Hand-over after a visit to a firm that rents out robot cells for loading machine tools. It wants a pneumatic gripper with two swinging fingers, 300 a year. Hirers change every few weeks. Units come back oily, full of chips and knocked about, and the firm's fitters must be able to strip and reseal them at a bench.

- Work: flat steel plates, 6 mm thick, up to 3 kg, oily, gripped up to 100 mm off their middle. A plate must not turn in the grip while the air is on.
- Grip: 320 N from each finger at 7 bar, because plates are pushed against stops.
- Each finger opens from parallel to 90 degrees (180 in all) within 0.5 s. The plate must then be free to leave to either side, flat side first.
- If the air fails, the plate stays in the fingers while the robot brakes at 1 g.
- Life 5 million cycles, at 5 to 50 °C, in coolant mist.
- Supply: dry air, 4 to 7 bar, from a 4/2 valve through 6 mm tube. The controller must know "open" and "shut": 24 V PNP inputs, M8 three-pin leads.
- Mounting: on the back of the cell's tool plate, beside its edge, with the fingers pointing forward past it. Four M8 screws, 50 mm apart along the edge, in two rows 21 mm apart, the first 12 mm from the edge. Two 6 mm dowels, 72 mm apart, 8 mm behind the first row. All are centred on the gripper.
- Complete with its mount: at most 6.5 kg, 280 mm long in the fingers' direction, and 310 mm across the open fingers.
- It should cost us no more than 600 euros to make.

We are a small machining shop. No single tool may cost more than 1,000 euros, and one fitter builds each unit with hand tools and a small arbor press.

## Design

**What an oily plate asks of the fingers**

I take friction of 0.4 for oily steel on rubber. With the air gone and the robot braking at 1 g, a 3 kg plate pulls with 3 × 2 × 9.81 = 59 N. Two faces share it, so each finger must press with 59 / (2 × 0.4) = 74 N without air. Gripped 100 mm off its middle, the plate also turns with 2.9 N m, or twice that while braking.

The work is always 6 mm thick. The full 320 N is therefore needed at one jaw position only, and the rest of the swing moves just the fingers.

**Folding out of the plate's way**

When the fingers are open, each gripping face lies above its pivot by half the pivot spacing less half the plate. With pivots 68 mm apart that is 34 − 3 = 31 mm. The highest screw heads on the body end 25.7 mm above the pivots, so a plate that clears the open pads clears them too. The fingers reach 14 mm inward of their pivots. Pivots 50 mm apart would leave only 25 − 3 − 14 = 8 mm between finger and plate, too little for a pad with sunk M6 screws.

**Fast in the swing, strong at the plate**

A rack and pinion is the obvious drive, but its lever is constant. Turning a jaw 91.5 degrees with a 31.7 mm stroke allows a 19.8 mm pinion radius, which gives only 174 N at the pads from the cylinder and spring chosen below. A radius of 50.6 mm would grip well, but needs an 81 mm stroke. That makes the gripper about 300 mm long, against 280 allowed.

A sloping track in each jaw does both. The piston carries a T-shaped driver with two 8 mm pins, 14 mm inside the pivots. With the jaws parallel the track stands 63 degrees from level, and the lever is (14 − 4 sin 63°) / cos² 63° = 50.6 mm. In mid swing it falls to about 14 mm, so the jaw moves fast there.

**Cylinder and spring, sized together**

A check valve in the body could trap air for the grip, but it leaks in time and leaves pressure in a unit that strangers strip. I use a closing spring round the stem. It gives 6.7 N/mm × 46.8 mm = 314 N with the jaws parallel, which puts 314 / 2 × 50.6 / 88 = 90 N on each pad. Friction takes nothing from that when the air fails, since the grip sinks to it from a higher force. Open, it pushes back with 516 N.

A 50 mm bore with a 16 mm stem closes with 0.7 × 1,762 = 1,234 N at 7 bar. With the spring that is 1,548 N, or 445 N at each pad before friction. I expect about 320 N after friction in tracks and pivots. At 4 bar the piston opens with 785 N, enough against 516 N. A 40 mm bore would give 303 N before friction, and its 503 N at 4 bar couldn't open the jaws fully.

**Where 1.7 kN meets a small pin**

Each drive pin carries 774 / cos 63° = 1.7 kN at the grip, on about 10 mm of track. That is some 1,270 MPa of contact pressure, so the jaws are 16MnCr5, case hardened and ground. The pins are bought bearing rollers. They turn freely in the hardened stainless driver, so they wear all round, and the slot's walls keep them in.

The pivots carry 2.1 kN on two cheeks with about 20 mm of bearing each, or 5 MPa. That is low enough for hardened pins to run straight in the body's hard anodising, sealed with PTFE. Rolling bearings would add parts and bores for no need, and the cost target decides against them.

**One block for cylinder, slot and ports**

The body is 65 × 90 × 170 mm. A die-casting tool costs far more than 1,000 euros, and a sand casting would need nearly the same machining. So it is milled from a sawn block of 6061-T6, hard anodised, then honed.

The bore widens to 52 mm at the opening port and to 54 mm at the circlip. No squeezed seal has to cross a hole or groove. A bronze bush guides the stem and holds the rod seal 33 mm below the slot's pocket. That is more than the stroke, so stem that has stood among grease and chips never reaches the seal.

The cap stops the piston 1.5 degrees past parallel, and the end of the bore stops it at 90 degrees. There are no bumpers.

**Fingers that hirers may knock**

Fingers and pads are milled from C45. Aluminium would be lighter, but the mass limit allows steel, and its threads and edges stand rough use better. Each finger has a channel that fits over the jaw, two M10 screws and a dowel. The pads are 75 mm wide to resist turning. Their nitrile linings sit in recesses and stand 1 mm proud. A steel-rule die for them fits the tooling limit.

A steel shield plate covers the slot's middle and an acetal block fills each end below the jaw, against chips.

**Hanging beside the tool plate**

The mount is a 6 mm S235 plate, laser cut and bent, fixed to the body with two M10 bolts and two 8 mm dowels. Its flange carries the tool plate's pattern, and its bend ends 1 mm short of the plate's edge. A flange milled on the body would waste a much larger block.

With the plate held 100 mm off its middle, braking at 1 g puts 2 × 9.81 × (5.7 kg × 35.5 mm + 3 kg × 135.5 mm) = 12 N m into the bend. That is only 22 MPa, but the bare leg would nod by about 0.2 mm at the pads. One welded gusset stiffens it. A 4 mm pin stands out of the flange's edge.

**Air and signals**

Two G1/8 banjo throttles with 6 mm push-in fittings sit on one narrow face, their outlets toward the mount. Two M8 inductive sensors stand in a slit clamp on the side away from the bracket, with their plugs pointing away from the fingers. A steel flag on each pivot pin comes down on its sensor: one reports shut, the other open.

Without air the spring is too weak for a plate gripped 100 mm off its middle: the linings then bear 1.5 N m, and braking asks for 5.9 N m. So a pilot-operated check valve with 6 mm push-in ends and a hand vent is to be packed with each gripper; it isn't in the model yet. It goes into the cell's closing tube, with its pilot on the opening tube, and keeps the air on the piston while the robot brakes. Out there, and vented before the tubes are pulled, it leaves no pressure in a gripper taken off them. Venting leaves only the spring's 1.5 N m, and a plate held 100 mm off its middle turns with 2.9 N m even at rest, and could fall. So a label on the body must say to support any plate, then vent, and only then pull the tubes; the model's labels are still blank.

**Building it without a spring press**

The jaws go over the driver's head, the rollers are slipped in, and this group is lowered into the slot. The pivot pins follow and are locked by set screws. The spring and piston go in from below. An M8 × 60 bolt takes six turns before the spring is touched, then draws it home, and lets it out as safely. Cap and circlip close the bore. Fingers, sensors, throttles and bracket come last.

For resealing, the cap and piston come out from below. The rod seal is reached only after jaws and driver are out. The tracks need grease every million cycles, with the shield plate off.

**Check against the brief**

- 6 mm plates, 3 kg: met by calculation. Thicker work gets less force, and the jaws stop before they can hold very thin sheet.
- No turning, air on: missed while braking. The linings bear about 2 × 0.4 × 320 N × 20.8 mm = 5.3 N m at 7 bar. That carries 2.9 N m steadily, but not 5.9 N m at 1 g. At 4 bar about 3.5 N m is left. Without air it is 1.5 N m, so the plate may turn. Before release the pads must grow wider and also reach down both sides of the fingers, with linings that bear near the corners, to hold 5.9 N m together with the plate's 59 N at 4 bar. Their size has to be worked out; width alone won't do, since the open pads must stay clear of the tool plate's edge.
- 320 N per finger: to be tested; it rests on the friction estimate.
- 180 degrees: met; 30.3 mm of stroke turns each jaw by 90. Plate free to either side: met while it reaches no more than 73 mm below the fingertips; any lower, it would catch on the open pads. The firm must still tell us its plates' sizes and the tool plate's thickness: over 15 mm, that too stands in the way.
- 0.5 s: 30.3 mm at 75 mm/s is 0.4 s; to be tested. The throttles must be set before the first stroke, and to no less than 0.3 s, because the stops are metal on metal. The larger pads are heavier and raise that limit, which has to be worked out with them.
- Air failure at 1 g: met by calculation for a plate gripped at its middle, 72 N against 59 N, with little to spare on an assumed friction, which has to be measured on oily plates before release. Missed for one gripped 100 mm off it. The check valve keeps the air's grip, but at 4 bar that bears about 3.5 N m against 5.9 N m, and the spring alone 1.5 N m: the plate turns, may creep as it does, and could fall. The larger pads must cure this too, to be tested at 4 bar with the valve. The model still has the 75 mm wide pads.
- 5 million cycles: to be tested. The spring wire reaches about 760 MPa at each opening.
- 5 to 50 °C: met by nitrile seals, which serve from about −30 to 100 °C; sensors and throttles must be ordered for the range. Coolant mist, chips and knocks: to be tested.
- Air and signals: met. The fittings take 6 mm tube, 4 bar opens the jaws with 785 N against 516 N, and both sensors are 24 V PNP with M8 three-pin plugs. "Shut" reads the same with or without a plate.
- Tool plate: met. The screw holes lie 50 mm apart in rows 12 and 33 mm from its edge, the dowel holes 72 mm apart and 20 mm from it.
- Mass: 5.7 kg by estimate, which leaves 0.8 kg for what the larger pads add; to be weighed with them.
- Length 252 mm of 280 and open span 277 mm of 310: met.
- Cost: not costed. It has to be added up for 300 a year, against 600 euros, before release. The uncast body, plain pivots, bought rollers and bent bracket serve it; the check valve packed with each gripper adds to it.
- Tooling limit, bench assembly and resealing: met by the layout. Nothing we make is cast or moulded, the M8 × 60 bolt stands in for a spring press, and every seal comes out by hand; the rod seal is the slow one.

design.py (build123d, millimetres) builds the pieces and their assembly, and ends with product, the parts list, where each made piece names the folder of its shop programs. Its other words: bodies: what moves as one, the first standing still; joins: how the copies of a body hold; joints: a tree, each at 0 in the pose drawn; flexible: thin and springy; stops: copies that meet at the end of a range; loops: pins that close a linkage; springs: their two ends; cables: drawn only; order: each copy with the way it comes from, and how far; show: about six seconds of the product at work; stands: false if it is held, hung or bolted down; mounted: what a wall, door or bench holds; along: threaded on before the wire is fixed; yearly: how many are made in a year; spec: the ratings, loads, sizes and flows of such a product; drives: what moves each axis; tools: tool points with their payload. Part 1 of 2:

FILE: design.py
"""180 degree pneumatic angular gripper, bore 50, with closing spring, fingers, sensor kit and bracket."""

from math import acos, asin, atan2, cos, degrees, hypot, radians, sin, sqrt, tan

from build123d import *


# Metric coarse threads: pitch and tap drill; clearance hole and counterbore
PITCH = {3: 0.5, 4: 0.7, 5: 0.8, 6: 1, 8: 1.25, 10: 1.5}
TAP_DRILL = {3: 2.5, 4: 3.3, 5: 4.2, 6: 5, 8: 6.8, 10: 8.5}
CLEARANCE = {3: 3.4, 4: 4.5, 6: 6.6, 8: 9, 10: 11}
COUNTERBORE = {4: 8, 6: 11, 10: 17}
RUN_OUT = 3  # pitches of drilled hole under a blind thread
EDGE, FINE_EDGE = 0.5, 0.3  # broken edges and lead-ins
ROOT_R = 0.5  # roots of the jaw's tang, of the piston's skirt and of the flats on the driver and the pivot pins
DOWEL_OVER = 0.01  # a dowel to m6 is this much over its size
PRESS = 0.01  # its hole is finished this much under
SLIP = 0.03  # or this much over

# Body: its hard anodising is sealed with PTFE and is the bearing face of pivots and slot
BODY_W = 65
BODY_D = 90
BODY_H = 170
SLOT_W = 19
SLOT_Z = 124
POCKET_L, POCKET_Z, POCKET_R = 72, 119, 8.5  # room for the jaws' cam lobes
PIVOT_Y = 34
PIVOT_Z = 147.5
PIVOT_D = 10  # 2 kN at the grip is 5 MPa on the two cheeks
PIVOT_RECESS_D, PIVOT_RECESS_L = 14, 2  # for the pivot pins' heads
BORE_D, BORE_Z = 50, 64.1  # its end stops the piston with the jaws open, on 385 mm2
CHAMBER_D, CHAMBER_Z = 43, 112  # the spring's chamber
BUSH_SEAT_D, BUSH_SEAT_Z = 20, 119.5  # reamed through into the pocket
BUSH_PILOT_D, BUSH_PILOT_Z = 19.5, 120
# The bore widens twice toward its mouth, so that no seal is squeezed where it passes a hole or a groove.
RELIEF_D, RELIEF_Z = 52, 19.3  # the cap seals in it, and the opening port ends in it, clear of the piston's seal
MOUTH_D, MOUTH_Z = 54, 8.6  # holds the circlip's groove, clear of the cap's seal
SEAL_LEAD = 30  # degrees of the cones that the seals slide over
CLIP_Z, CLIP_GROOVE_D, CLIP_GROOVE_W = 4.5, 57, 2.15  # groove to DIN 472 for 54 x 2
PORT_X = 13
PORTS = [(-PORT_X, 17), (PORT_X, 62)]  # x and z of the opening and of the closing port
PORT_D, PORT_PITCH, PORT_DRILL, PORT_L = 9.73, 0.907, 8.8, 8  # G1/8 to ISO 228
PORT_DRILL_L = 10.5
PASSAGE_D, PASSAGE_Y = 3.5, 15  # from each port into the bore
PASSAGE_RISE = (0, 2.5)  # the upper one leaves its port off centre, beyond the travel of the piston's seal
PASSAGES = [(x, z + rise) for (x, z), rise in zip(PORTS, PASSAGE_RISE)]
MANIFOLD_Y, MANIFOLD_M, MANIFOLD_L = 33, 8, 10  # plugged M8 manifold ports in the end face
MOUNT_Y, MOUNT_Z = 33, (38, 88)
MOUNT_BOLTS = [(-MOUNT_Y, MOUNT_Z[1]), (MOUNT_Y, MOUNT_Z[0])]
MOUNT_DOWELS = [(-MOUNT_Y, MOUNT_Z[0]), (MOUNT_Y, MOUNT_Z[1])]
MOUNT_M, MOUNT_THREAD_L, MOUNT_BOLT_L = 10, 19.5, 25
MOUNT_DOWEL_D, MOUNT_DOWEL_L, MOUNT_DOWEL_HOLE_L = 8, 20, 15.5

JAW_SHUT, JAW_OPEN = -1.5, 90  # degrees from parallel
CAM_ARM = 14  # from the pivot to the line that the drive pin travels on
TRACK_SLOPE = -63  # degrees from level with the jaws parallel
TRACK_OFFSET = 4  # the track's middle line passes the pivot at this distance
TRACK_W, TRACK_SPARE = 8.05, 0.3
# The pins are bearing rollers that turn freely in the driver, so that they wear all round; the slot's walls keep them in.
# They swing the jaws almost unloaded, and take their 1.7 kN (1270 MPa) only as they come to rest on the work.
DRIVE_PIN_D, DRIVE_PIN_L, DRIVE_PIN_R = 8, 18, 0.4
DRIVE_PIN_HOLE_D = DRIVE_PIN_D + 0.04
DRIVE_PIN_Y = PIVOT_Y - CAM_ARM


def pin_height(jaw_angle):
    """Height of the drive pins over the pivots. The lever is 51 mm at the grip and 14 mm in mid swing."""
    slope = radians(TRACK_SLOPE + jaw_angle)
    return (TRACK_OFFSET + CAM_ARM * sin(slope)) / cos(slope)


TRACK_NEAR = sqrt(CAM_ARM**2 - TRACK_OFFSET**2) - TRACK_SPARE
TRACK_FAR = sqrt(CAM_ARM**2 + pin_height(JAW_SHUT) ** 2 - TRACK_OFFSET**2) + TRACK_SPARE
STROKE = [pin_height(angle) - pin_height(0) for angle in (JAW_SHUT, JAW_OPEN)]

# Jaw, measured from its pivot: y inward, z up
JAW_W = SLOT_W - 0.08
HUB_R = 9
LOBE_R, JAW_FILLET = 7.5, 4.5
LOBE_REACH = 21.6  # a flat on the lobe clears the shield plate with the jaws open
SHOULDER_Z, SHOULDER_CHAMFER = 26, 1.5
TANG_OUT, TANG_IN, TANG_Z, TANG_CHAMFER = 1, 17, 70, 1
FORK_W, FORK_FLOOR, FORK_ANGLE = 7.4, 6.6, -45  # the gap for the driver's head, square-cornered as the disc cutter leaves it
FINGER_M, FINGER_SCREW_L = 10, 20
FINGER_SCREW_Z = (37, 61)
FINGER_DOWEL_Z = sum(FINGER_SCREW_Z) / 2
FINGER_DOWEL_D, FINGER_DOWEL_L, FINGER_DOWEL_OUT = 5, 16, 5
DOWEL_SEAT_L, DOWEL_VENT_D = FINGER_DOWEL_L - FINGER_DOWEL_OUT, 3  # the dowel stops on the floor of its seat
SET_SCREW_M, SET_SCREW_L = 4, 5

# Pivot pin
PIVOT_PIN_D = PIVOT_D - 0.07  # runs with 0.045 once the body's coat has grown 0.025 into the bore
PIVOT_PIN_OUT = 0.5  # its head stands this far out of the body on the sensor side
PIVOT_PIN_L = BODY_W
PIVOT_HEAD_D, PIVOT_HEAD_H = 13, PIVOT_RECESS_L + PIVOT_PIN_OUT
PIVOT_NECK_D, PIVOT_NECK_L = 9.5, 1.3  # run-out for the grinding wheel
PIVOT_TIP_D, PIVOT_TIP_L = 7, 2.5  # the cone that finds the jaw's bore
PIVOT_FLAT, PIVOT_FLAT_W = 3.75, 6
SPIGOT_D, SPIGOT_W, SPIGOT_L = 8, 5, 2  # its two flats lie parallel to the set screw's: they turn the pin to it, and key the target
TARGET_M, TARGET_THREAD_L, TARGET_SCREW_L = 3, 3.5, 20

# Rod bush
# It guides the stem over 30 mm, and holds the rod seal further in than the stroke, so that no part of the stem that has stood in the slot reaches the seal.
ROD_D = 16
BUSH_D, BUSH_L = 24, 31
BUSH_NECK_D, BUSH_NECK_L = BUSH_SEAT_D + 0.04, POCKET_Z - CHAMBER_Z
GLAND_D, GLAND_L, GLAND_Z = 20.1, 3.3, 1.5  # groove of the rod seal, from the bush's lower end

# Driver
STEM_D = ROD_D - 0.07  # runs with 0.04 where the press fit closes the bush
STEM_L = 99.5  # from its end to the drive pins
HEAD_T, HEAD_R, NECK_L, NECK_R = 7, 7, 12.5, 1.2
STEM_LEAD = 1
# The piston's bolt takes six turns before the spring is touched: it draws the spring in, and lets it right out again before it comes free.
STEM_M, STEM_THREAD_L, STEM_SCREW_L = 8, 56, 60

# Piston
PISTON_D, PISTON_H, PISTON_FLOOR = BORE_D - 0.5, 17, 3  # only its guide ring touches the bore
CUP_D, BOSS_D = 42, 27  # the spring stands between them
BOSS_ROOT_R = 2  # the floor bends here at each grip and at each landing on the open stop
SOCKET_Z = 12.5
BOLT_RECESS_D, BOLT_RECESS_L = 20, 7.5
PISTON_GROOVE_D, PISTON_GROOVE_W, PISTON_GROOVE_Z = 44.9, 3.6, 11.2
GUIDE_OD, GUIDE_ID, GUIDE_H, GUIDE_GAP = BORE_D - 0.1, 47, 4, 1.5  # runs with 0.05 between the two coats
GUIDE_GROOVE_W, GUIDE_GROOVE_Z = GUIDE_H + 0.1, 5.8
STEM_GLAND_D, STEM_GLAND_L, PISTON_HOLE_D = 12, 1.2, 8.4  # the stem seats round the gland on 62 mm2: 210 MPa with its bolt at 20 N m
MAGNET_OD, MAGNET_ID, MAGNET_H, MAGNET_SEAT_L = 49, 45, 4, 4.5
MAGNET_SEAT_D = MAGNET_ID - 0.1
WASHER_OD, WASHER_ID, WASHER_T = 16, 8.4, 1.6  # ISO 7089 M8

# Cap
CAP_D, CAP_FLANGE_H = MOUTH_D - 0.1, 2
CAP_RIM_D, CAP_RIM_H, CAP_H = RELIEF_D - 0.1, 8, 8.9
CAP_BOSS_D = 28  # stops the piston
CAP_HUB_D, CAP_HUB_L, CAP_M, CAP_THREAD_L = 16, 5, 5, 7.5  # a hub to hold it by, and a thread to draw it out
CAP_GROOVE_D, CAP_GROOVE_W, CAP_GROOVE_Z = 48.8, 2.7, 4.1
CAP_CONE_L = (CAP_D - CAP_RIM_D) / 2 / tan(radians(SEAL_LEAD))
CLIP_T, CLIP_LUG, CLIP_B, CLIP_HOLE, CLIP_GAP = 2, 6.7, 5, 2.5, 7.6  # DIN 472 54 x 2

# Nitrile O-rings, bore and cord
CAP_SEAL, PISTON_SEAL, STEM_SEAL, ROD_SEAL = (48, 2), (44, 3), (9, 1.5), (16, 2.5)

# Closing spring: 6.7 N/mm, 314 N with the jaws parallel, 516 N with them open and 13.6 short of solid.
# It is the only brake and works at every stroke, so its wire is EN 10270-1 DH, shot peened, and its ends are closed and ground
SPRING_OD, SPRING_WIRE, SPRING_COILS, SPRING_FREE = 41, 4.2, 9.5, 139

# Heights with the jaws parallel
DRIVE_PIN_Z = PIVOT_Z + pin_height(0)
STEM_Z = DRIVE_PIN_Z - STEM_L
PISTON_Z = STEM_Z - SOCKET_Z
CAP_Z = CLIP_Z + CLIP_T
SPRING_Z = PISTON_Z + PISTON_FLOOR
SPRING_L = CHAMBER_Z - SPRING_Z
BUSH_Z = CHAMBER_Z - BUSH_L

# Shield plate
SHIELD_W, SHIELD_D, SHIELD_T, SHIELD_R = BODY_W - 1, BODY_D - 1, 1, 1
NOTCH_W, NOTCH_Y = SLOT_W + 0.8, 15.5
SHIELD_SCREW_X, SHIELD_SCREW_Y = 23, 33
SHIELD_M, SHIELD_THREAD_L, SHIELD_SCREW_L = 4, 8.5, 8

# Wiper cover
COVER_W, COVER_T = SLOT_W - 0.2, 8
COVER_H = PIVOT_Z - HUB_R - 0.15 - SLOT_Z
COVER_Y = BODY_D / 2 - EDGE - COVER_T / 2
PEG_D, PEG_L, PEG_HOLE_D, PEG_HOLE_L = 4.9, 4, 5, 4.5

# Finger, measured from the jaw's pivot
FINGER_W = 28
FINGER_OUT, FINGER_IN = -14, 14
FINGER_Z0, FINGER_Z1 = 26.5, 104.5
BEVEL_Y, BEVEL_Z = 14, 16
CORNER_X, CORNER_Z = 4, 5
CHANNEL_Z, CHANNEL_R = 73, 4.5
FINGER_BORE_L = 10.5
FINGER_DOWEL_HOLE_L = 6

# Pad, measured from the jaw's pivot
PAD_W, PAD_H = 75, 33
PAD_GAP = 6  # between the linings; lets each jaw go 1.5 degrees past parallel
# Each pad has a lining of 70 Shore A nitrile, bonded into a recess, with slots that take up the oil of the work
LINING_W, LINING_H, LINING_T, LINING_R, LINING_OUT, LINING_PLAY = 70, 28, 3, 4, 1, 0.2
DRAIN_W, DRAIN_L, DRAIN_X = 3, 20, (18, 27)
LINING_FACE = PIVOT_Y - PAD_GAP / 2
PAD_FACE = LINING_FACE - LINING_OUT
PAD_KEY_W, PAD_KEY_L = FINGER_W + 0.2, 2  # the channel that sits on the finger
PAD_T = PAD_FACE - FINGER_IN + PAD_KEY_L
PAD_Z = FINGER_Z1 - PAD_H / 2
PAD_M, PAD_SCREW_X, PAD_SCREW_L, PAD_BORE_L, PAD_THREAD_L = 6, 7, 20, 7, 13

# Bracket, measured from the body's face
BRACKET_T, BRACKET_R = 6, 8
BRACKET_W = BODY_D
BRACKET_Z0, BRACKET_Z1 = 1, 163
FLANGE_LONG, FLANGE_SHORT = 82, 62
FLANGE_STEP_Y = (-24, -8)  # the slanted edge between the two lengths
FLANGE_R, FOOT_R = 4, 2
FLANGE_M, FLANGE_HOLE_X, FLANGE_HOLE_Y = 8, (27, 48), 25  # bolts to the robot's tool plate
FLANGE_DOWEL_D, FLANGE_DOWEL_X, FLANGE_DOWEL_Y = 6, 35, 36  # two reamed holes for the tool plate's dowels
FLANGE_PIN_D, FLANGE_PIN_L, FLANGE_PIN_OUT, FLANGE_PIN_Y, FLANGE_PIN_HOLE_L = 4, 40, 22, -38, 19.5
DOWEL_SLOT_W, DOWEL_SLOT_L = 8.05, 8.8  # the second dowel sits in a slot that points at the first
DOWEL_SLOT_ANGLE = degrees(atan2(MOUNT_Z[1] - MOUNT_Z[0], 2 * MOUNT_Y))
GUSSET_T, GUSSET_L, GUSSET_H, GUSSET_TIP, GUSSET_SNIP = 6, FLANGE_LONG - BRACKET_T, 79, 3, 15
TENON_W, TENON_L, TENON_DROP, TENON_PLAY = 16, 5, 62, 0.2  # locates the gusset for welding
LOCK_WASHER_OD, LOCK_WASHER_B, LOCK_WASHER_T, LOCK_WASHER_GAP = 18.1, 3.5, 2.2, 0.5  # DIN 127 B M10

# Sensor kit
SENSOR_OUT = 12  # the sensors' axes, from the body's face
HOLDER_L, HOLDER_H, HOLDER_OUT, HOLDER_Z, HOLDER_BEVEL = 88, 31, 21.5, 116.5, 1.5
SLIT_W = 0.8
SLIT_ROOT = 8  # each slit runs in to this distance from the middle
HOLDER_M, HOLDER_SCREW_L, HOLDER_BORE_L, HOLDER_THREAD_L = 4, 25, 4.4, 9.5
HOLDER_SCREW_Z = (0, 9.5)  # the lower one passes well over the spring's chamber, which holds air
CLAMP_SCREW_BESIDE, CLAMP_SCREW_L = 7.5, 16
TARGET_R, TARGET_REACH, TARGET_L, TARGET_FLAG_H = 4.5, 10.5, 18, 4
TARGET_TURNS = (0, JAW_OPEN)  # jaw angle at which the front and the rear target face their sensors
TARGET_KEY_W, TARGET_KEY_L = SPIGOT_W + 0.05, SPIGOT_L + 0.5
# Each target ends in a flat flag that lies to one side of its pivot, and so comes down on its sensor in the last degrees of the swing.
# Over the sensor's middle the gap passes the 2 mm range 4 degrees from parallel in front, and 7 degrees from open behind.
SHUT_FLAG, OPEN_FLAG = (4, 12), (1.5, 5.5)  # its two edges, from the pivot
SENSOR_ASIDE = (8, 2.5)  # the front and the rear sensor, from their pivots toward the flags
SENSOR_Y = [side * PIVOT_Y + aside for side, aside in zip((-1, 1), SENSOR_ASIDE)]
CLAMP_SCREW_Y = [y - CLAMP_SCREW_BESIDE for y in SENSOR_Y]
SENSOR_D, SENSOR_L, SENSOR_BARREL_L, SENSOR_GAP = 8, 54, 42.5, 1.5  # the M8 x 1 barrel is drawn smooth
LAMP_D, LAMP_L, LAMP_Z = 1.5, 0.6, 3.8  # four windows of its lamp, under the barrel
SENSOR_TIP_D, SENSOR_TIP_L = 7.6, 3
PLUG_D, PLUG_NECK_L, PLUG_THREAD_L = 6.6, 5, 3.5  # M8 x 1 plug to IEC 61076-2-104
PLUG_BORE_D, PLUG_BORE_L, PLUG_PIN_D, PLUG_PIN_R = 5.4, 6, 1, 1.7
SENSOR_Z = PIVOT_Z - TARGET_REACH - SENSOR_GAP

# Banjo throttles with push-in fittings
THROTTLE_TILTS = (35, 24)  # degrees by which the lower and the upper outlet rise
BANJO_H, BANJO_W, BANJO_BALL_R, BANJO_D = 19, 16, 11.5, 18
OUTLET_D, OUTLET_L, OUTLET_Z = 14, 19.5, 10.5
THROTTLE_HEX, THROTTLE_HEX_H, THROTTLE_THREAD_L = 14, 7, 6
WAIST_D, WAIST_L, THROTTLE_BORE_D, THROTTLE_CROSS_D = 8, 7, 4, 3.5
NEEDLE_D, NEEDLE_L, NEEDLE_TIP_D, NEEDLE_TIP_L, NEEDLE_SLOT = 6, 10, 1.5, 7, 1
NEEDLE_PITCH, NEEDLE_Z = 0.5, BANJO_H + THROTTLE_HEX_H - EDGE
FITTING_HEX, FITTING_HEX_H, FITTING_D, FITTING_H = 12, 8, 11, 15
FITTING_SEAT_D, FITTING_SEAT_H = 13.5, 2
TUBE_D, FITTING_BORE_D, COLLAR_D, COLLAR_SLEEVE_D, COLLAR_OUT, COLLAR_T, COLLAR_IN = 6, 4.5, 10.5, 8, 2.5, 1.2, 4.5
COLLAR_BEAD_D, COLLAR_BEAD_L = 9, 1.5  # keeps the collar in

# Labels
LABEL_W, LABEL_H, LABEL_T, LABEL_R = 42, 26, 0.2, 2
LABEL_Z = (26, 38)  # front, rear

UP = (Align.CENTER, Align.CENTER, Align.MIN)
DOWN = (Align.CENTER, Align.CENTER, Align.MAX)


def pilot_depth(size, thread_length):
    return thread_length + RUN_OUT * PITCH[size]


def track_point(along, aside=0):
    """A point of the jaw's side face, given along its track and across it."""
    slope = radians(TRACK_SLOPE)
    across = TRACK_OFFSET + aside
    return along * cos(slope) - across * sin(slope), along * sin(slope) + across * cos(slope)


def make_body():
    bracket_face = Plane((-BODY_W / 2, 0, 0), x_dir=(0, -1, 0), z_dir=(-1, 0, 0))
    sensor_face = Plane.YZ.offset(BODY_W / 2)
    port_face = Plane((0, BODY_D / 2, 0), x_dir=(-1, 0, 0), z_dir=(0, 1, 0))
    end_face = Plane((0, 0, 0), x_dir=(1, 0, 0), z_dir=(0, 0, -1))
    lead = tan(radians(SEAL_LEAD))
    with BuildPart() as body:
        Box(BODY_W, BODY_D, BODY_H, align=UP)
        chamfer(body.edges(), FINE_EDGE)
        # jaw slot, with a lead-in, and the pocket under it
        with BuildSketch(Plane.XZ):
            with BuildLine():
                Polyline((0, SLOT_Z), (SLOT_W / 2, SLOT_Z), (SLOT_W / 2, BODY_H - EDGE), (SLOT_W / 2 + EDGE, BODY_H), (0, BODY_H))
                mirror(about=Plane.YZ)
            make_face()
        extrude(amount=BODY_D / 2, both=True, mode=Mode.SUBTRACT)
        with BuildSketch(Plane.XY.offset(POCKET_Z)):
            RectangleRounded(SLOT_W, POCKET_L, POCKET_R)
        extrude(amount=SLOT_Z - POCKET_Z, mode=Mode.SUBTRACT)
        # mouth with the circlip's groove, relief, cylinder, spring chamber and the seat of the rod bush
        with BuildSketch(Plane.XZ):
            Polygon(
                (0, 0), (MOUTH_D / 2 + lead, 0), (MOUTH_D / 2, 1), (MOUTH_D / 2, CLIP_Z),
                (CLIP_GROOVE_D / 2, CLIP_Z), (CLIP_GROOVE_D / 2, CLIP_Z + CLIP_GROOVE_W), (MOUTH_D / 2, CLIP_Z + CLIP_GROOVE_W),
                (MOUTH_D / 2, MOUTH_Z), (RELIEF_D / 2, MOUTH_Z + (MOUTH_D - RELIEF_D) / 2 / lead),
                (RELIEF_D / 2, RELIEF_Z), (BORE_D / 2, RELIEF_Z + (RELIEF_D - BORE_D) / 2 / lead), (BORE_D / 2, BORE_Z),
                (CHAMBER_D / 2 + FINE_EDGE, BORE_Z), (CHAMBER_D / 2, BORE_Z + FINE_EDGE), (CHAMBER_D / 2, CHAMBER_Z),
                (BUSH_SEAT_D / 2 + EDGE, CHAMBER_Z), (BUSH_SEAT_D / 2, CHAMBER_Z + EDGE), (BUSH_SEAT_D / 2, BUSH_SEAT_Z),
                (BUSH_PILOT_D / 2, BUSH_SEAT_Z), (BUSH_PILOT_D / 2, BUSH_PILOT_Z), (0, BUSH_PILOT_Z), align=None)
        revolve(axis=Axis.Z, mode=Mode.SUBTRACT)
        # pivots, reamed in line through both cheeks, and the sensor holder's threads
        with Locations(sensor_face):
            with Locations((-PIVOT_Y, PIVOT_Z), (PIVOT_Y, PIVOT_Z)):
                Hole(PIVOT_RECESS_D / 2, PIVOT_RECESS_L)
                with Locations((0, 0, -PIVOT_RECESS_L)):
                    CounterSinkHole(PIVOT_D / 2, PIVOT_D / 2 + EDGE, counter_sink_angle=90)
            with Locations(*[(0, HOLDER_Z + z) for z in HOLDER_SCREW_Z]):
                CounterBoreHole(TAP_DRILL[HOLDER_M] / 2, HOLDER_M / 2, HOLDER_THREAD_L, pilot_depth(HOLDER_M, HOLDER_THREAD_L))
        # mounting face: two M10 threads and two dowel holes
        with Locations(bracket_face):
            with Locations(*[(-y, z) for y, z in MOUNT_BOLTS]):
                CounterBoreHole(TAP_DRILL[MOUNT_M] / 2, MOUNT_M / 2, MOUNT_THREAD_L, pilot_depth(MOUNT_M, MOUNT_THREAD_L))
            with Locations(*[(-y, z) for y, z in MOUNT_DOWELS]):
                CounterSinkHole((MOUNT_DOWEL_D - PRESS) / 2, MOUNT_DOWEL_D / 2 + EDGE, MOUNT_DOWEL_HOLE_L, 90)
        # G1/8 side ports, their passages into the bore, and the manifold ports that meet them
        with Locations(port_face):
            with Locations(*[(-x, z) for x, z in PORTS]):
                CounterBoreHole(PORT_DRILL / 2, PORT_D / 2, PORT_L, PORT_DRILL_L)
            with Locations(*[(-x, z) for x, z in PASSAGES]):
                Hole(PASSAGE_D / 2, BODY_D / 2 - PASSAGE_Y)
        for x, z in PASSAGES:
            with Locations(end_face):
                with Locations((x, -MANIFOLD_Y)):
                    CounterBoreHole(TAP_DRILL[MANIFOLD_M] / 2, MANIFOLD_M / 2, MANIFOLD_L, z)
        # threads of the shield plate, holes for the wiper covers' pegs
        with Locations((0, 0, BODY_H)):
            with GridLocations(2 * SHIELD_SCREW_X, 2 * SHIELD_SCREW_Y, 2, 2):
                CounterBoreHole(TAP_DRILL[SHIELD_M] / 2, SHIELD_M / 2, SHIELD_THREAD_L, pilot_depth(SHIELD_M, SHIELD_THREAD_L))
        with Locations((0, -COVER_Y, SLOT_Z), (0, COVER_Y, SLOT_Z)):
            Hole(PEG_HOLE_D / 2, PEG_HOLE_L)
    return body.part


def make_cap():
    with BuildPart() as cap:
        with BuildSketch(Plane.XZ):
            Polygon(
                (0, -CAP_HUB_L), (CAP_HUB_D / 2 - EDGE, -CAP_HUB_L), (CAP_HUB_D / 2, EDGE - CAP_HUB_L), (CAP_HUB_D / 2, 0),
                (CAP_D / 2 - EDGE, 0), (CAP_D / 2, EDGE), (CAP_D / 2, CAP_FLANGE_H), (CAP_RIM_D / 2, CAP_FLANGE_H + CAP_CONE_L),
                (CAP_RIM_D / 2, CAP_RIM_H - FINE_EDGE), (CAP_RIM_D / 2 - FINE_EDGE, CAP_RIM_H),
                (CAP_BOSS_D / 2, CAP_RIM_H), (CAP_BOSS_D / 2, CAP_H - FINE_EDGE), (CAP_BOSS_D / 2 - FINE_EDGE, CAP_H), (0, CAP_H), align=None)
            with Locations((CAP_GROOVE_D / 2, CAP_GROOVE_Z)):
                Rectangle(CAP_D / 2, CAP_GROOVE_W, align=Align.MIN, mode=Mode.SUBTRACT)
        revolve(axis=Axis.Z)
        with Locations(Plane.YX.offset(CAP_HUB_L)):
            CounterBoreHole(TAP_DRILL[CAP_M] / 2, CAP_M / 2, CAP_THREAD_L, pilot_depth(CAP_M, CAP_THREAD_L))
    return cap.part


def make_piston():
    with BuildPart() as piston:
        with BuildSketch(Plane.XZ):
            Polygon(
                (BOLT_RECESS_D / 2, 0), (MAGNET_SEAT_D / 2 - EDGE, 0), (MAGNET_SEAT_D / 2, EDGE), (MAGNET_SEAT_D / 2, MAGNET_SEAT_L),
                (PISTON_D / 2 - FINE_EDGE, MAGNET_SEAT_L), (PISTON_D / 2, MAGNET_SEAT_L + FINE_EDGE),
                (PISTON_D / 2, PISTON_H - FINE_EDGE), (PISTON_D / 2 - FINE_EDGE, PISTON_H),
                (ROD_D / 2 + EDGE, PISTON_H), (ROD_D / 2, PISTON_H - EDGE), (ROD_D / 2, SOCKET_Z), (STEM_GLAND_D / 2, SOCKET_Z),
                (STEM_GLAND_D / 2, SOCKET_Z - STEM_GLAND_L), (PISTON_HOLE_D / 2, SOCKET_Z - STEM_GLAND_L),
                (PISTON_HOLE_D / 2, BOLT_RECESS_L), (BOLT_RECESS_D / 2, BOLT_RECESS_L), align=None)
            # grooves of the guide ring and of the seal
            with Locations((GUIDE_ID / 2, GUIDE_GROOVE_Z)):
                Rectangle(PISTON_D / 2, GUIDE_GROOVE_W, align=Align.MIN, mode=Mode.SUBTRACT)
            with Locations((PISTON_GROOVE_D / 2, PISTON_GROOVE_Z)):
                Rectangle(PISTON_D / 2, PISTON_GROOVE_W, align=Align.MIN, mode=Mode.SUBTRACT)
        revolve(axis=Axis.Z)
        # the spring's seat, with both roots rounded
        with BuildSketch(Plane.XY.offset(PISTON_FLOOR)):
            Circle(CUP_D / 2)
            Circle(BOSS_D / 2, mode=Mode.SUBTRACT)
        extrude(amount=PISTON_H, mode=Mode.SUBTRACT)
        chamfer(piston.edges(Select.LAST).group_by(Axis.Z)[-1], FINE_EDGE)
        for diameter, radius in ((BOSS_D, BOSS_ROOT_R), (CUP_D, ROOT_R)):
            fillet(piston.edges().filter_by(GeomType.CIRCLE).sort_by_distance((diameter / 2, 0, PISTON_FLOOR))[0], radius)
    return piston.part


def make_rod_bush():
    top = BUSH_L + BUSH_NECK_L
    with BuildPart() as bush:
        with BuildSketch(Plane.XZ):
            Polygon(
                (ROD_D / 2 + FINE_EDGE, 0), (BUSH_D / 2 - EDGE, 0), (BUSH_D / 2, EDGE), (BUSH_D / 2, BUSH_L), (BUSH_NECK_D / 2, BUSH_L),
                (BUSH_NECK_D / 2, top - 2 * EDGE), (BUSH_NECK_D / 2 - FINE_EDGE, top), (ROD_D / 2 + EDGE, top), (ROD_D / 2, top - EDGE), (ROD_D / 2, FINE_EDGE), align=None)
            with Locations((0, GLAND_Z)):
                Rectangle(GLAND_D / 2, GLAND_L, align=Align.MIN, mode=Mode.SUBTRACT)
        revolve(axis=Axis.Z)
    return bush.part


def make_driver():
    shoulder, collar = STEM_L - HEAD_R, STEM_D / 2 + NECK_R
    with BuildPart() as driver:
        # head, with a lead-in for the forks
        with BuildSketch(Plane.YZ):
            with Locations((0, STEM_L)):
                SlotCenterToCenter(2 * DRIVE_PIN_Y, 2 * HEAD_R)
        extrude(amount=HEAD_T / 2, both=True)
        chamfer(driver.edges().filter_by(Plane.YZ), FINE_EDGE)
        # stem, with a lead-in for the rod seal, a radius under the head, and flats that the jaws' forks pass
        with BuildPart() as stem:
            with BuildSketch(Plane.XZ):
                with BuildLine():
                    Polyline((collar, shoulder), (collar, STEM_L), (0, STEM_L), (0, 0), (STEM_D / 2 - EDGE, 0), (STEM_D / 2, STEM_LEAD), (STEM_D / 2, shoulder - NECK_R))
                    RadiusArc((STEM_D / 2, shoulder - NECK_R), (collar, shoulder), NECK_R)
                make_face()
            revolve(axis=Axis.Z)
            with Locations((-HEAD_T / 2 - ROD_D / 2, 0, STEM_L - NECK_L), (HEAD_T / 2 + ROD_D / 2, 0, STEM_L - NECK_L)):
                Box(ROD_D, 2 * ROD_D, NECK_L, align=UP, mode=Mode.SUBTRACT)
            fillet(stem.edges().filter_by(Axis.Y).group_by(Axis.Z)[0], ROOT_R)
        # the drive pins' holes, and the thread for the piston's bolt
        with Locations(Plane.YZ.offset(HEAD_T / 2)):
            with Locations((-DRIVE_PIN_Y, STEM_L), (DRIVE_PIN_Y, STEM_L)):
                CounterSinkHole(DRIVE_PIN_HOLE_D / 2, DRIVE_PIN_D / 2 + FINE_EDGE, counter_sink_angle=90)
        with Locations(Plane.YX):
            CounterBoreHole(TAP_DRILL[STEM_M] / 2, STEM_M / 2, STEM_THREAD_L, pilot_depth(STEM_M, STEM_THREAD_L))
    return driver.part


def jaw_outline():
    """The jaw from the side: hub, neck, tang and cam lobe."""
    heel = track_point(0, -LOBE_R)
    slope = radians(TRACK_SLOPE)
    brow = track_point((TANG_IN - track_point(0, LOBE_R)[0]) / cos(slope), LOBE_R)
    with BuildSketch() as outline:
        with BuildLine():
            Polyline(
                track_point(TRACK_FAR, LOBE_R), brow, (TANG_IN, TANG_Z - TANG_CHAMFER), (TANG_IN - TANG_CHAMFER, TANG_Z),
                (TANG_OUT + TANG_CHAMFER, TANG_Z), (TANG_OUT, TANG_Z - TANG_CHAMFER), (TANG_OUT, SHOULDER_Z),
                (SHOULDER_CHAMFER - HUB_R, SHOULDER_Z), (-HUB_R, SHOULDER_Z - SHOULDER_CHAMFER), (-HUB_R, 0), heel, track_point(TRACK_FAR, -LOBE_R))
            ThreePointArc(track_point(TRACK_FAR, -LOBE_R), track_point(TRACK_FAR + LOBE_R), track_point(TRACK_FAR, LOBE_R))
        make_face()
        Circle(HUB_R)
        Rectangle(2 * LOBE_REACH, 3 * TANG_Z, mode=Mode.INTERSECT)
        crotch = track_point(sqrt(HUB_R**2 - (TRACK_OFFSET - LOBE_R) ** 2), -LOBE_R)
        fillet([outline.vertices().sort_by_distance(corner)[0] for corner in (crotch, brow)], JAW_FILLET)
    return outline.sketch


def make_jaw():
    tang_face = Plane.XZ.offset(-TANG_OUT)
    with BuildPart() as jaw:
        with BuildSketch(Plane.YZ):
            add(jaw_outline())
            with Locations(track_point((TRACK_NEAR + TRACK_FAR) / 2)):
                SlotCenterToCenter(TRACK_FAR - TRACK_NEAR, TRACK_W, rotation=TRACK_SLOPE, mode=Mode.SUBTRACT)
        extrude(amount=JAW_W / 2, both=True)
        fillet(jaw.edges().filter_by(Axis.X).sort_by_distance((0, TANG_OUT, SHOULDER_Z))[0], ROOT_R)
        chamfer(jaw.edges().filter_by(Plane.YZ), FINE_EDGE)
        with Locations(Plane.YZ.offset(JAW_W / 2)):
            CounterSinkHole(PIVOT_D / 2, PIVOT_D / 2 + EDGE, counter_sink_angle=90)
        with Locations(Plane.ZY.offset(JAW_W / 2)):
            CounterSinkHole(PIVOT_D / 2, PIVOT_D / 2 + EDGE, counter_sink_angle=90)
        # the fork
        with BuildSketch(Plane.YZ):
            with PolarLocations(FORK_FLOOR, 1, FORK_ANGLE):
                Rectangle(TANG_Z, TANG_Z, align=(Align.MIN, Align.CENTER))
        extrude(amount=FORK_W / 2, both=True, mode=Mode.SUBTRACT)
        # finger mount: two M10 threads and a dowel hole
        with Locations(tang_face):
            with Locations(*[(0, z) for z in FINGER_SCREW_Z]):
                Hole(FINGER_M / 2)
            with Locations((0, FINGER_DOWEL_Z)):
                CounterSinkHole((FINGER_DOWEL_D - PRESS) / 2, FINGER_DOWEL_D / 2 + EDGE, DOWEL_SEAT_L, 90)
                Hole(DOWEL_VENT_D / 2)
        with Locations(Plane.XZ.offset(HUB_R)):
            CounterSinkHole(SET_SCREW_M / 2, SET_SCREW_M / 2 + EDGE, HUB_R, 90)
    return jaw.part


def make_pivot_pin():
    """The outer face of its head lies on z = 0."""
    neck = PIVOT_HEAD_H + PIVOT_NECK_L
    with BuildPart() as pin:
        with BuildSketch(Plane.XZ):
            Polygon(
                (0, SPIGOT_L), (SPIGOT_D / 2 - FINE_EDGE, SPIGOT_L), (SPIGOT_D / 2, SPIGOT_L - FINE_EDGE), (SPIGOT_D / 2, 0),
                (PIVOT_HEAD_D / 2 - FINE_EDGE, 0), (PIVOT_HEAD_D / 2, -FINE_EDGE), (PIVOT_HEAD_D / 2, -PIVOT_HEAD_H),
                (PIVOT_NECK_D / 2, -PIVOT_HEAD_H), (PIVOT_NECK_D / 2, -neck), (PIVOT_PIN_D / 2, -neck),
                (PIVOT_PIN_D / 2, PIVOT_TIP_L - PIVOT_PIN_L), (PIVOT_TIP_D / 2, -PIVOT_PIN_L), (0, -PIVOT_PIN_L), align=None)
        revolve(axis=Axis.Z)
        with Locations((0, -PIVOT_FLAT, -PIVOT_PIN_OUT - BODY_W / 2)):
            Box(PIVOT_D, PIVOT_D, PIVOT_FLAT_W, align=(Align.CENTER, Align.MAX, Align.CENTER), mode=Mode.SUBTRACT)
        fillet(pin.edges().filter_by(Axis.X), ROOT_R)
        with GridLocations(0, SPIGOT_W + SPIGOT_D, 1, 2):
            Box(SPIGOT_D, SPIGOT_D, SPIGOT_L, align=UP, mode=Mode.SUBTRACT)
        with Locations((0, 0, SPIGOT_L)):
            CounterBoreHole(TAP_DRILL[TARGET_M] / 2, TARGET_M / 2, SPIGOT_L + TARGET_THREAD_L, pilot_depth(TARGET_M, SPIGOT_L + TARGET_THREAD_L))
    return pin.part


def make_spring():
    """The room that the coils take, with the jaws parallel."""
    with BuildPart() as spring:
        with BuildSketch():
            Circle(SPRING_OD / 2)
            Circle(SPRING_OD / 2 - SPRING_WIRE, mode=Mode.SUBTRACT)
        extrude(amount=SPRING_L)
    return spring.part


def make_ring(outer, inner, height):
    with BuildPart() as ring:
        with BuildSketch():
            Circle(outer / 2)
            Circle(inner / 2, mode=Mode.SUBTRACT)
        extrude(amount=height)
    return ring.part


def make_shield_plate():
    with BuildPart() as shield:
        with BuildSketch() as flat:
            Rectangle(SHIELD_W, SHIELD_D)
            with GridLocations(0, SHIELD_D, 1, 2):
                Rectangle(NOTCH_W, SHIELD_D - 2 * NOTCH_Y, mode=Mode.SUBTRACT)
            fillet(flat.vertices(), SHIELD_R)
            with GridLocations(2 * SHIELD_SCREW_X, 2 * SHIELD_SCREW_Y, 2, 2):
                Circle(CLEARANCE[SHIELD_M] / 2, mode=Mode.SUBTRACT)
        extrude(amount=SHIELD_T)
    return shield.part


def make_wiper_cover():
    """The jaw traps it on its peg; with the jaws open it lifts out once that pivot pin is drawn."""
    with BuildPart() as cover:
        Box(COVER_W, COVER_T, COVER_H, align=UP)
        Cylinder(PEG_D / 2, PEG_L, align=DOWN)
        chamfer(cover.edges().sort_by(Axis.Z)[0], EDGE)
    return cover.part


def make_finger():
    with BuildPart() as finger:
        with BuildSketch(Plane.YZ):
            Polygon((FINGER_OUT, FINGER_Z0), (FINGER_IN, FINGER_Z0), (FINGER_IN, FINGER_Z1), (FINGER_OUT + BEVEL_Y, FINGER_Z1), (FINGER_OUT, FINGER_Z1 - BEVEL_Z), align=None)
        extrude(amount=FINGER_W / 2, both=True)
        # chamfered lower corners
        with BuildSketch(Plane.XZ):
            Polygon((FINGER_W / 2 - CORNER_X, FINGER_Z0), (FINGER_W / 2, FINGER_Z0), (FINGER_W / 2, FINGER_Z0 + CORNER_Z), align=None)
            mirror(about=Plane.YZ)
        extrude(amount=FINGER_W, both=True, mode=Mode.SUBTRACT)
        chamfer(finger.edges().filter_by(Axis.Z).filter_by(lambda edge: edge.length > BEVEL_Z), EDGE)
        # the channel that centres it on the jaw
        with BuildSketch(Plane.XZ.offset(-TANG_OUT)):
            RectangleRounded(SLOT_W, CHANNEL_Z, CHANNEL_R, align=(Align.CENTER, Align.MIN))
        extrude(amount=TANG_OUT - FINGER_IN, mode=Mode.SUBTRACT)
        chamfer(finger.edges(Select.LAST).group_by(Axis.Y)[-1].filter_by(lambda edge: edge.center().Z > FINGER_Z0 + EDGE), FINE_EDGE)
        with Locations(Plane.XZ.offset(-FINGER_OUT)):
            with Locations(*[(0, z) for z in FINGER_SCREW_Z]):
                CounterBoreHole(CLEARANCE[FINGER_M] / 2, COUNTERBORE[FINGER_M] / 2, FINGER_BORE_L)
        with Locations(Plane.ZX.offset(TANG_OUT)):
            with Locations((FINGER_DOWEL_Z, 0)):
                CounterSinkHole((FINGER_DOWEL_D + SLIP) / 2, FINGER_DOWEL_D / 2 + EDGE, FINGER_DOWEL_HOLE_L, 90)
        with Locations(Plane.ZX.offset(FINGER_IN)):
            with Locations((PAD_Z, -PAD_SCREW_X), (PAD_Z, PAD_SCREW_X)):
                CounterBoreHole(TAP_DRILL[PAD_M] / 2, PAD_M / 2, PAD_THREAD_L, pilot_depth(PAD_M, PAD_THREAD_L))
    return finger.part


def lining_recess():
    with BuildSketch() as recess:
        RectangleRounded(LINING_W + 2 * LINING_PLAY, LINING_H + 2 * LINING_PLAY, LINING_R + LINING_PLAY)
    return recess.sketch


def make_pad():
    """The rim round the lining lies on z = 0, the back below it."""
    with BuildPart() as pad:
        Box(PAD_W, PAD_H, PAD_T, align=DOWN)
        chamfer(pad.edges().filter_by(Plane.XY), EDGE)
        extrude(lining_recess(), amount=LINING_OUT - LINING_T, mode=Mode.SUBTRACT)
        chamfer(pad.edges(Select.LAST).group_by(Axis.Z)[-1], FINE_EDGE)
        with Locations((0, 0, -PAD_T)):
            Box(PAD_KEY_W, PAD_H, PAD_KEY_L, align=UP, mode=Mode.SUBTRACT)
        with BuildSketch(Plane.XZ):
            with Locations((0, -PAD_T)):
                Trapezoid(PAD_KEY_W + 2 * EDGE, EDGE, 45, align=(Align.CENTER, Align.MIN))
        extrude(amount=PAD_H / 2, both=True, mode=Mode.SUBTRACT)
        with GridLocations(2 * PAD_SCREW_X, 0, 2, 1):
            CounterBoreHole(CLEARANCE[PAD_M] / 2, COUNTERBORE[PAD_M] / 2, PAD_BORE_L)
    return pad.part


def make_pad_lining():
    with BuildPart() as lining:
        with BuildSketch():
            RectangleRounded(LINING_W, LINING_H, LINING_R)
            with GridLocations(2 * PAD_SCREW_X, 0, 2, 1):
                Circle(COUNTERBORE[PAD_M] / 2, mode=Mode.SUBTRACT)
            with Locations(*[(side * x, 0) for x in DRAIN_X for side in (-1, 1)]):
                SlotOverall(DRAIN_L, DRAIN_W, rotation=90, mode=Mode.SUBTRACT)
        extrude(amount=LINING_T)
    return lining.part


def flange_outline(root):
    """The flange from above, from x = root out to its two ends."""
    with BuildSketch() as outline:
        Polygon((root, -BRACKET_W / 2), (root, BRACKET_W / 2), (-FLANGE_LONG, BRACKET_W / 2), (-FLANGE_LONG, FLANGE_STEP_Y[1]),
                (-FLANGE_SHORT, FLANGE_STEP_Y[0]), (-FLANGE_SHORT, -BRACKET_W / 2), align=None)
        corners = outline.vertices().filter_by_position(Axis.X, -FLANGE_LONG, -FLANGE_SHORT)
        fillet(corners.sort_by(Axis.Y)[1:], FLANGE_R)
        fillet(outline.vertices().sort_by_distance((-FLANGE_SHORT, -BRACKET_W / 2))[0], FOOT_R)
    return outline.sketch


def make_bracket():
    bend = BRACKET_R + BRACKET_T
    flange_edge = Plane((-FLANGE_SHORT, 0, 0), x_dir=(0, -1, 0), z_dir=(-1, 0, 0))
    with BuildPart() as bracket:
        # leg
        with BuildSketch(Plane.YZ) as leg:
            with Locations((0, BRACKET_Z0)):
                Rectangle(BRACKET_W, BRACKET_Z1 - bend - BRACKET_Z0, align=(Align.CENTER, Align.MIN))
            fillet(leg.vertices().group_by(Axis.Y)[0], FOOT_R)
            with Locations(*MOUNT_BOLTS):
                Circle(CLEARANCE[MOUNT_M] / 2, mode=Mode.SUBTRACT)
            with Locations(MOUNT_DOWELS[1]):
                SlotOverall(DOWEL_SLOT_L, DOWEL_SLOT_W, rotation=DOWEL_SLOT_ANGLE, mode=Mode.SUBTRACT)
            with Locations((0, BRACKET_Z1 - BRACKET_T - TENON_DROP)):
                Rectangle(GUSSET_T + TENON_PLAY, TENON_W + TENON_PLAY, mode=Mode.SUBTRACT)
        extrude(amount=-BRACKET_T)
        # bend
        with BuildSketch(Plane.XZ):
            with Locations((-bend, BRACKET_Z1 - bend)):
                Circle(bend)
                Circle(BRACKET_R, mode=Mode.SUBTRACT)
                Rectangle(bend, bend, align=Align.MIN, mode=Mode.INTERSECT)
        extrude(amount=BRACKET_W / 2, both=True)
        # flange
        with BuildSketch(Plane.XY.offset(BRACKET_Z1)):
            add(flange_outline(-bend))
            with Locations(*[(-x, side * FLANGE_HOLE_Y) for x in FLANGE_HOLE_X for side in (-1, 1)]):
                Circle(CLEARANCE[FLANGE_M] / 2, mode=Mode.SUBTRACT)
        extrude(amount=-BRACKET_T)
        with Locations((-FLANGE_DOWEL_X, 0, BRACKET_Z1)):
            with GridLocations(0, 2 * FLANGE_DOWEL_Y, 1, 2):
                CounterSinkHole((FLANGE_DOWEL_D + SLIP) / 2, FLANGE_DOWEL_D / 2 + EDGE, BRACKET_T, 90)
        with Locations(Plane.YZ):
            with Locations(MOUNT_DOWELS[0]):
                CounterSinkHole((MOUNT_DOWEL_D + SLIP) / 2, MOUNT_DOWEL_D / 2 + EDGE, 2 * BRACKET_T, 90)
            with Locations(MOUNT_DOWELS[1]):
                CounterSinkHole(DOWEL_SLOT_W / 2 - EDGE, MOUNT_DOWEL_D / 2 + EDGE, 2 * BRACKET_T, 90)
        with Locations(flange_edge):
            with Locations((-FLANGE_PIN_Y, BRACKET_Z1 - BRACKET_T / 2)):
                Hole((FLANGE_PIN_D - PRESS) / 2, FLANGE_PIN_HOLE_L)
    return bracket.part


def make_gusset():
    """Flat, with the bracket's inside corner at the origin."""
    with BuildPart() as gusset:
        with BuildSketch():
            Polygon((0, -GUSSET_SNIP), (-GUSSET_SNIP, 0), (-GUSSET_L, 0), (-GUSSET_L, -GUSSET_TIP), (-GUSSET_TIP, -GUSSET_H), (0, -GUSSET_H), align=None)
            with Locations((0, -TENON_DROP)):
                Rectangle(TENON_L, TENON_W, align=(Align.MIN, Align.CENTER))
        extrude(amount=GUSSET_T)
    return gusset.part


def make_sensor_holder():
    """It lies on the body at z = 0; y runs along the sensors. A screw across each slit clamps one of them."""
    with BuildPart() as holder:
        Box(HOLDER_L, HOLDER_H, HOLDER_OUT, align=UP)
        chamfer(holder.edges().group_by(Axis.Z)[-1], FINE_EDGE)
        chamfer(holder.edges().group_by(Axis.Z)[0].filter_by(Axis.Y), HOLDER_BEVEL)
        chamfer(holder.edges().group_by(Axis.Z)[0].filter_by(Axis.X), FINE_EDGE)
        with Locations(Plane.XZ.offset(HOLDER_H / 2)):
            with Locations(*[(y, SENSOR_OUT) for y in SENSOR_Y]):
                CounterSinkHole((SENSOR_D + SLIP) / 2, SENSOR_D / 2 + EDGE, counter_sink_angle=90)
        with Locations((0, 0, HOLDER_OUT)):
            with Locations(*[(0, z) for z in HOLDER_SCREW_Z]):
                CounterBoreHole(CLEARANCE[HOLDER_M] / 2, COUNTERBORE[HOLDER_M] / 2, HOLDER_BORE_L)
            with Locations(*[(y, 0) for y in CLAMP_SCREW_Y]):
                CounterBoreHole(CLEARANCE[HOLDER_M] / 2, COUNTERBORE[HOLDER_M] / 2, HOLDER_BORE_L, HOLDER_OUT - SENSOR_OUT)
                Hole(HOLDER_M / 2)
        with Locations((0, 0, SENSOR_OUT)):
            with PolarLocations(SLIT_ROOT, 2):
                Box(HOLDER_L, HOLDER_H, SLIT_W, align=(Align.MIN, Align.CENTER, Align.CENTER), mode=Mode.SUBTRACT)
    return holder.part


def target_outline(flag):
    """A round hub, and two tangents from it to the flag, whose face looks to -y."""
    near, far = (flag[0], -TARGET_REACH), (flag[1], -TARGET_REACH)
    heel = (flag[1], TARGET_FLAG_H - TARGET_REACH)
    turns = [atan2(y, x) + side * acos(TARGET_R / hypot(x, y)) for (x, y), side in ((near, -1), (heel, 1))]
    start, end = [(TARGET_R * cos(turn), TARGET_R * sin(turn)) for turn in turns]
    with BuildSketch() as outline:
        with BuildLine():
            Polyline(start, near, far, heel, end)
            ThreePointArc(end, (0, TARGET_R), start)
        make_face()
    return outline.sketch


def keyed_target(flag, turn):
    """The screw's axis is z; the channel at z = 0 sits on the pivot pin's flats."""
    with BuildPart() as target:
        extrude(target_outline(flag), amount=TARGET_L)
        chamfer(target.edges().filter_by(Plane.XY), EDGE)
        with BuildSketch(Plane.XZ.rotated((0, 0, -turn))):
            Rectangle(TARGET_KEY_W, TARGET_KEY_L, align=(Align.CENTER, Align.MIN))
            Trapezoid(TARGET_KEY_W + 2 * FINE_EDGE, FINE_EDGE, 45, align=(Align.CENTER, Align.MIN))
        extrude(amount=TARGET_L, both=True, mode=Mode.SUBTRACT)
        Hole(CLEARANCE[TARGET_M] / 2)
    return target.part


def make_target():
    """On the front pivot pin: it reports the jaws shut."""
    return keyed_target(SHUT_FLAG, TARGET_TURNS[0])


def make_open_target():
    """On the rear pivot pin: it reports the jaws open."""
    return keyed_target(OPEN_FLAG, TARGET_TURNS[1])


# Bought parts
CAP_HEADS = {3: (5.5, 2.5), 4: (7, 3), 6: (10, 5), 10: (16, 8)}  # ISO 4762: head and key
BUTTON_HEAD_D, BUTTON_HEAD_H, BUTTON_KEY = 7.6, 2.2, 2.5  # ISO 7380 M4
BOLT_HEADS = {8: (13, 5.3), 10: (16, 6.4)}  # ISO 4017: across flats and height


def make_cap_screw(size, length):
    head, key = CAP_HEADS[size]
    with BuildPart() as screw:
        Cylinder(head / 2, size, align=UP)
        fillet(screw.edges().sort_by(Axis.Z)[-1], size / 10)
        Cylinder(size / 2, length, align=DOWN)
        chamfer(screw.edges().sort_by(Axis.Z)[0], min(0.12 * size, 0.6))
        with BuildSketch(Plane.XY.offset(size)):
            RegularPolygon(key / 2, 6, major_radius=False, rotation=30)
        extrude(amount=-0.55 * size, mode=Mode.SUBTRACT)
    return screw.part


def make_button_screw():
    with BuildPart() as screw:
        with BuildSketch(Plane.XZ):
            with BuildLine():
                Polyline((0.45 * SHIELD_M, BUTTON_HEAD_H), (0, BUTTON_HEAD_H), (0, 0), (BUTTON_HEAD_D / 2, 0), (BUTTON_HEAD_D / 2, 0.35))
                RadiusArc((BUTTON_HEAD_D / 2, 0.35), (0.45 * SHIELD_M, BUTTON_HEAD_H), -SHIELD_M)
            make_face()
        revolve(axis=Axis.Z)
        Cylinder(SHIELD_M / 2, SHIELD_SCREW_L, align=DOWN)
        chamfer(screw.edges().sort_by(Axis.Z)[0], 0.12 * SHIELD_M)
        with BuildSketch(Plane.XY.offset(BUTTON_HEAD_H)):
            RegularPolygon(BUTTON_KEY / 2, 6, major_radius=False)
        extrude(amount=-0.6 * BUTTON_HEAD_H, mode=Mode.SUBTRACT)
    return screw.part


def make_set_screw(size, length):
    with BuildPart() as screw:
        Cylinder(size / 2, length, align=DOWN)
        chamfer(screw.edges().sort_by(Axis.Z)[0], 0.12 * size)
        with BuildSketch():
            RegularPolygon(size / 4, 6, major_radius=False)
        extrude(amount=-0.4 * length, mode=Mode.SUBTRACT)
    return screw.part

def hexagon_head(across, height):
    """A hexagon on z = 0 with its corners turned off."""
    corner = across / 2 / cos(radians(30))
    drop = (corner - 0.47 * across) * tan(radians(30))
    with BuildPart() as head:
        with BuildSketch():
            RegularPolygon(across / 2, 6, major_radius=False)
        extrude(amount=height)
        with BuildSketch(Plane.XZ):
            Polygon((0, 0), (0.47 * across, 0), (corner + 0.1, drop), (corner + 0.1, height - drop), (0.47 * across, height), (0, height), align=None)
        revolve(axis=Axis.Z, mode=Mode.INTERSECT)
    return head.part


def make_hexagon_bolt(size, length):
    with BuildPart() as bolt:
        Cylinder(size / 2, length, align=DOWN)
        chamfer(bolt.edges().sort_by(Axis.Z)[0], 0.6)
        add(hexagon_head(*BOLT_HEADS[size]))
    return bolt.part


def make_lock_washer():
    with BuildPart() as washer:
        Cylinder(LOCK_WASHER_OD / 2, LOCK_WASHER_T, align=UP)
        Hole(LOCK_WASHER_OD / 2 - LOCK_WASHER_B)
        with Locations(Location((LOCK_WASHER_OD / 2, 0, LOCK_WASHER_T / 2), (30, 0, 0))):  # the slanting split
            Box(LOCK_WASHER_OD / 2, LOCK_WASHER_GAP, 4 * LOCK_WASHER_T, mode=Mode.SUBTRACT)
    return washer.part


def make_dowel(diameter, length):
    """ISO 8734; the end that goes in first lies on z = 0."""
    radius, lead = (diameter + DOWEL_OVER) / 2, diameter / 5
    with BuildPart() as dowel:
        with Locations((0, 0, lead)):
            Cylinder(radius, length - lead, align=UP)
        fillet(dowel.edges().sort_by(Axis.Z)[-1], 0.08 * diameter)
        Cone(radius - lead * tan(radians(15)), radius, lead, align=UP)
    return dowel.part


def make_drive_pin():
    with BuildPart() as pin:
        Cylinder(DRIVE_PIN_D / 2, DRIVE_PIN_L)
        fillet(pin.edges().filter_by(GeomType.CIRCLE), DRIVE_PIN_R)
    return pin.part


def make_guide_ring():
    with BuildPart() as ring:
        add(make_ring(GUIDE_OD, GUIDE_ID, GUIDE_H))
        with Locations(Location((GUIDE_OD / 2, 0, GUIDE_H / 2), (45, 0, 0))):  # the slanting split
            Box(GUIDE_OD / 2, GUIDE_GAP, 4 * GUIDE_H, mode=Mode.SUBTRACT)
    return ring.part


def make_o_ring(bore, cord):
    with BuildPart() as ring:
        Torus((bore + cord) / 2, cord / 2)
    return ring.part


def make_circlip():
    outer = CLIP_GROOVE_D / 2
    reach, across = outer - CLIP_LUG + CLIP_HOLE, CLIP_GAP / 2 + CLIP_HOLE
    turn = asin(across / reach)
    with BuildPart() as ring:
        with BuildSketch() as flat:
            Circle(outer + CLIP_B)
            with Locations((0, -0.2 * CLIP_B)):
                Circle(outer - 0.8 * CLIP_B, mode=Mode.SUBTRACT)  # off centre: the ring thins toward its lugs
            with Locations(Location((0, 0, 0), (0, 0, degrees(turn)))):
                with Locations((-CLIP_GAP / 4, -outer)):
                    Rectangle(2 * CLIP_HOLE + CLIP_GAP / 2, 2 * CLIP_LUG)
            mirror(about=Plane.YZ)
            Circle(outer, mode=Mode.INTERSECT)
            Rectangle(CLIP_GAP, 2 * outer, align=(Align.CENTER, Align.MAX), mode=Mode.SUBTRACT)
            fillet(flat.vertices(), 0.2 * CLIP_B)
            with Locations(*[(side * across, -reach * cos(turn)) for side in (-1, 1)]):
                Circle(CLIP_HOLE / 2, mode=Mode.SUBTRACT)  # for the pliers
        extrude(amount=CLIP_T)
    return ring.part


def make_sensor():
    """The sensing face lies on z = 0, the plug points down."""
    with BuildPart() as sensor:
        with Locations((0, 0, -SENSOR_TIP_L)):
            Cylinder(SENSOR_D / 2, SENSOR_BARREL_L - SENSOR_TIP_L, align=DOWN)
            Cylinder(PLUG_D / 2, SENSOR_L - SENSOR_TIP_L, align=DOWN)
        with Locations((0, 0, -SENSOR_BARREL_L - PLUG_NECK_L)):
            Cylinder(SENSOR_D / 2, PLUG_THREAD_L, align=DOWN)
        chamfer(sensor.edges().filter_by(GeomType.CIRCLE).filter_by(lambda edge: edge.radius > PLUG_D / 2 + 0.1).sort_by(Axis.Z)[:-1], 0.4)
        with Locations((0, 0, -SENSOR_BARREL_L - LAMP_Z)):
            with PolarLocations(PLUG_D / 2, 4):
                Cylinder(LAMP_D / 2, 2 * LAMP_L, rotation=(0, 90, 0), mode=Mode.SUBTRACT)
        with Locations((0, 0, -SENSOR_L)):
            Cylinder(PLUG_BORE_D / 2, PLUG_BORE_L, align=UP, mode=Mode.SUBTRACT)
        with Locations((0, 0, PLUG_BORE_L - SENSOR_L)):
            with PolarLocations(PLUG_PIN_R, 3, 0, 270):
                Cylinder(PLUG_PIN_D / 2, PLUG_BORE_L - 1, align=DOWN)
    return sensor.part


def make_sensor_tip():
    with BuildPart() as tip:
        Cylinder(SENSOR_TIP_D / 2, SENSOR_TIP_L, align=DOWN)
        fillet(tip.edges().sort_by(Axis.Z)[-1], EDGE)
    return tip.part


def make_throttle_bolt():
    """The hollow bolt of a banjo throttle; the port's face is z = 0."""
    top = BANJO_H + THROTTLE_HEX_H
    with BuildPart() as bolt:
        with Locations((0, 0, -THROTTLE_THREAD_L)):
            Cylinder(PORT_D / 2, THROTTLE_THREAD_L + BANJO_H, align=UP)
        chamfer(bolt.edges().sort_by(Axis.Z)[0], EDGE)
        with BuildSketch(Plane.XY.offset(OUTLET_Z)):
            Circle(PORT_D)
            Circle(WAIST_D / 2, mode=Mode.SUBTRACT)
        extrude(amount=WAIST_L / 2, both=True, mode=Mode.SUBTRACT)
        with Locations((0, 0, BANJO_H)):
            add(hexagon_head(THROTTLE_HEX, THROTTLE_HEX_H))
        with Locations((0, 0, top)):
            CounterBoreHole(THROTTLE_BORE_D / 2, NEEDLE_D / 2, NEEDLE_L + EDGE)
            CounterSinkHole(THROTTLE_BORE_D / 2, NEEDLE_D / 2 + EDGE, counter_sink_angle=90)
        with Locations((0, 0, OUTLET_Z)):
            Cylinder(THROTTLE_CROSS_D / 2, PORT_D, rotation=(0, 90, 0), mode=Mode.SUBTRACT)
    return bolt.part


def make_throttle_needle():
    with BuildPart() as needle:
        with Locations((0, 0, NEEDLE_Z)):
            Cylinder(NEEDLE_D / 2, NEEDLE_L, align=DOWN)
            chamfer(needle.edges().sort_by(Axis.Z)[-1], FINE_EDGE)
            Box(NEEDLE_D, NEEDLE_SLOT, 1.5, align=DOWN, mode=Mode.SUBTRACT)
        with Locations((0, 0, NEEDLE_Z - NEEDLE_L)):
            Cone(NEEDLE_TIP_D / 4, NEEDLE_TIP_D, NEEDLE_TIP_L, align=DOWN)
    return needle.part


def make_throttle_banjo():
    """The outlet points to +x."""
    with BuildPart() as banjo:
        Box(BANJO_D, BANJO_W, BANJO_H, align=UP)
        with Locations((0, 0, BANJO_H / 2)):
            Sphere(BANJO_BALL_R, mode=Mode.INTERSECT)
        with BuildSketch(Plane.YZ):
            with Locations((0, OUTLET_Z)):
                Circle(OUTLET_D / 2)
        extrude(amount=OUTLET_L)
        chamfer(banjo.faces().sort_by(Axis.X)[-1].edges(), EDGE)
        with Locations(Plane.YZ.offset(OUTLET_L)):
            with Locations((0, OUTLET_Z)):
                CounterBoreHole(FITTING_BORE_D / 2, PORT_D / 2, PORT_L, OUTLET_L)
        Hole(PORT_D / 2)
    return banjo.part
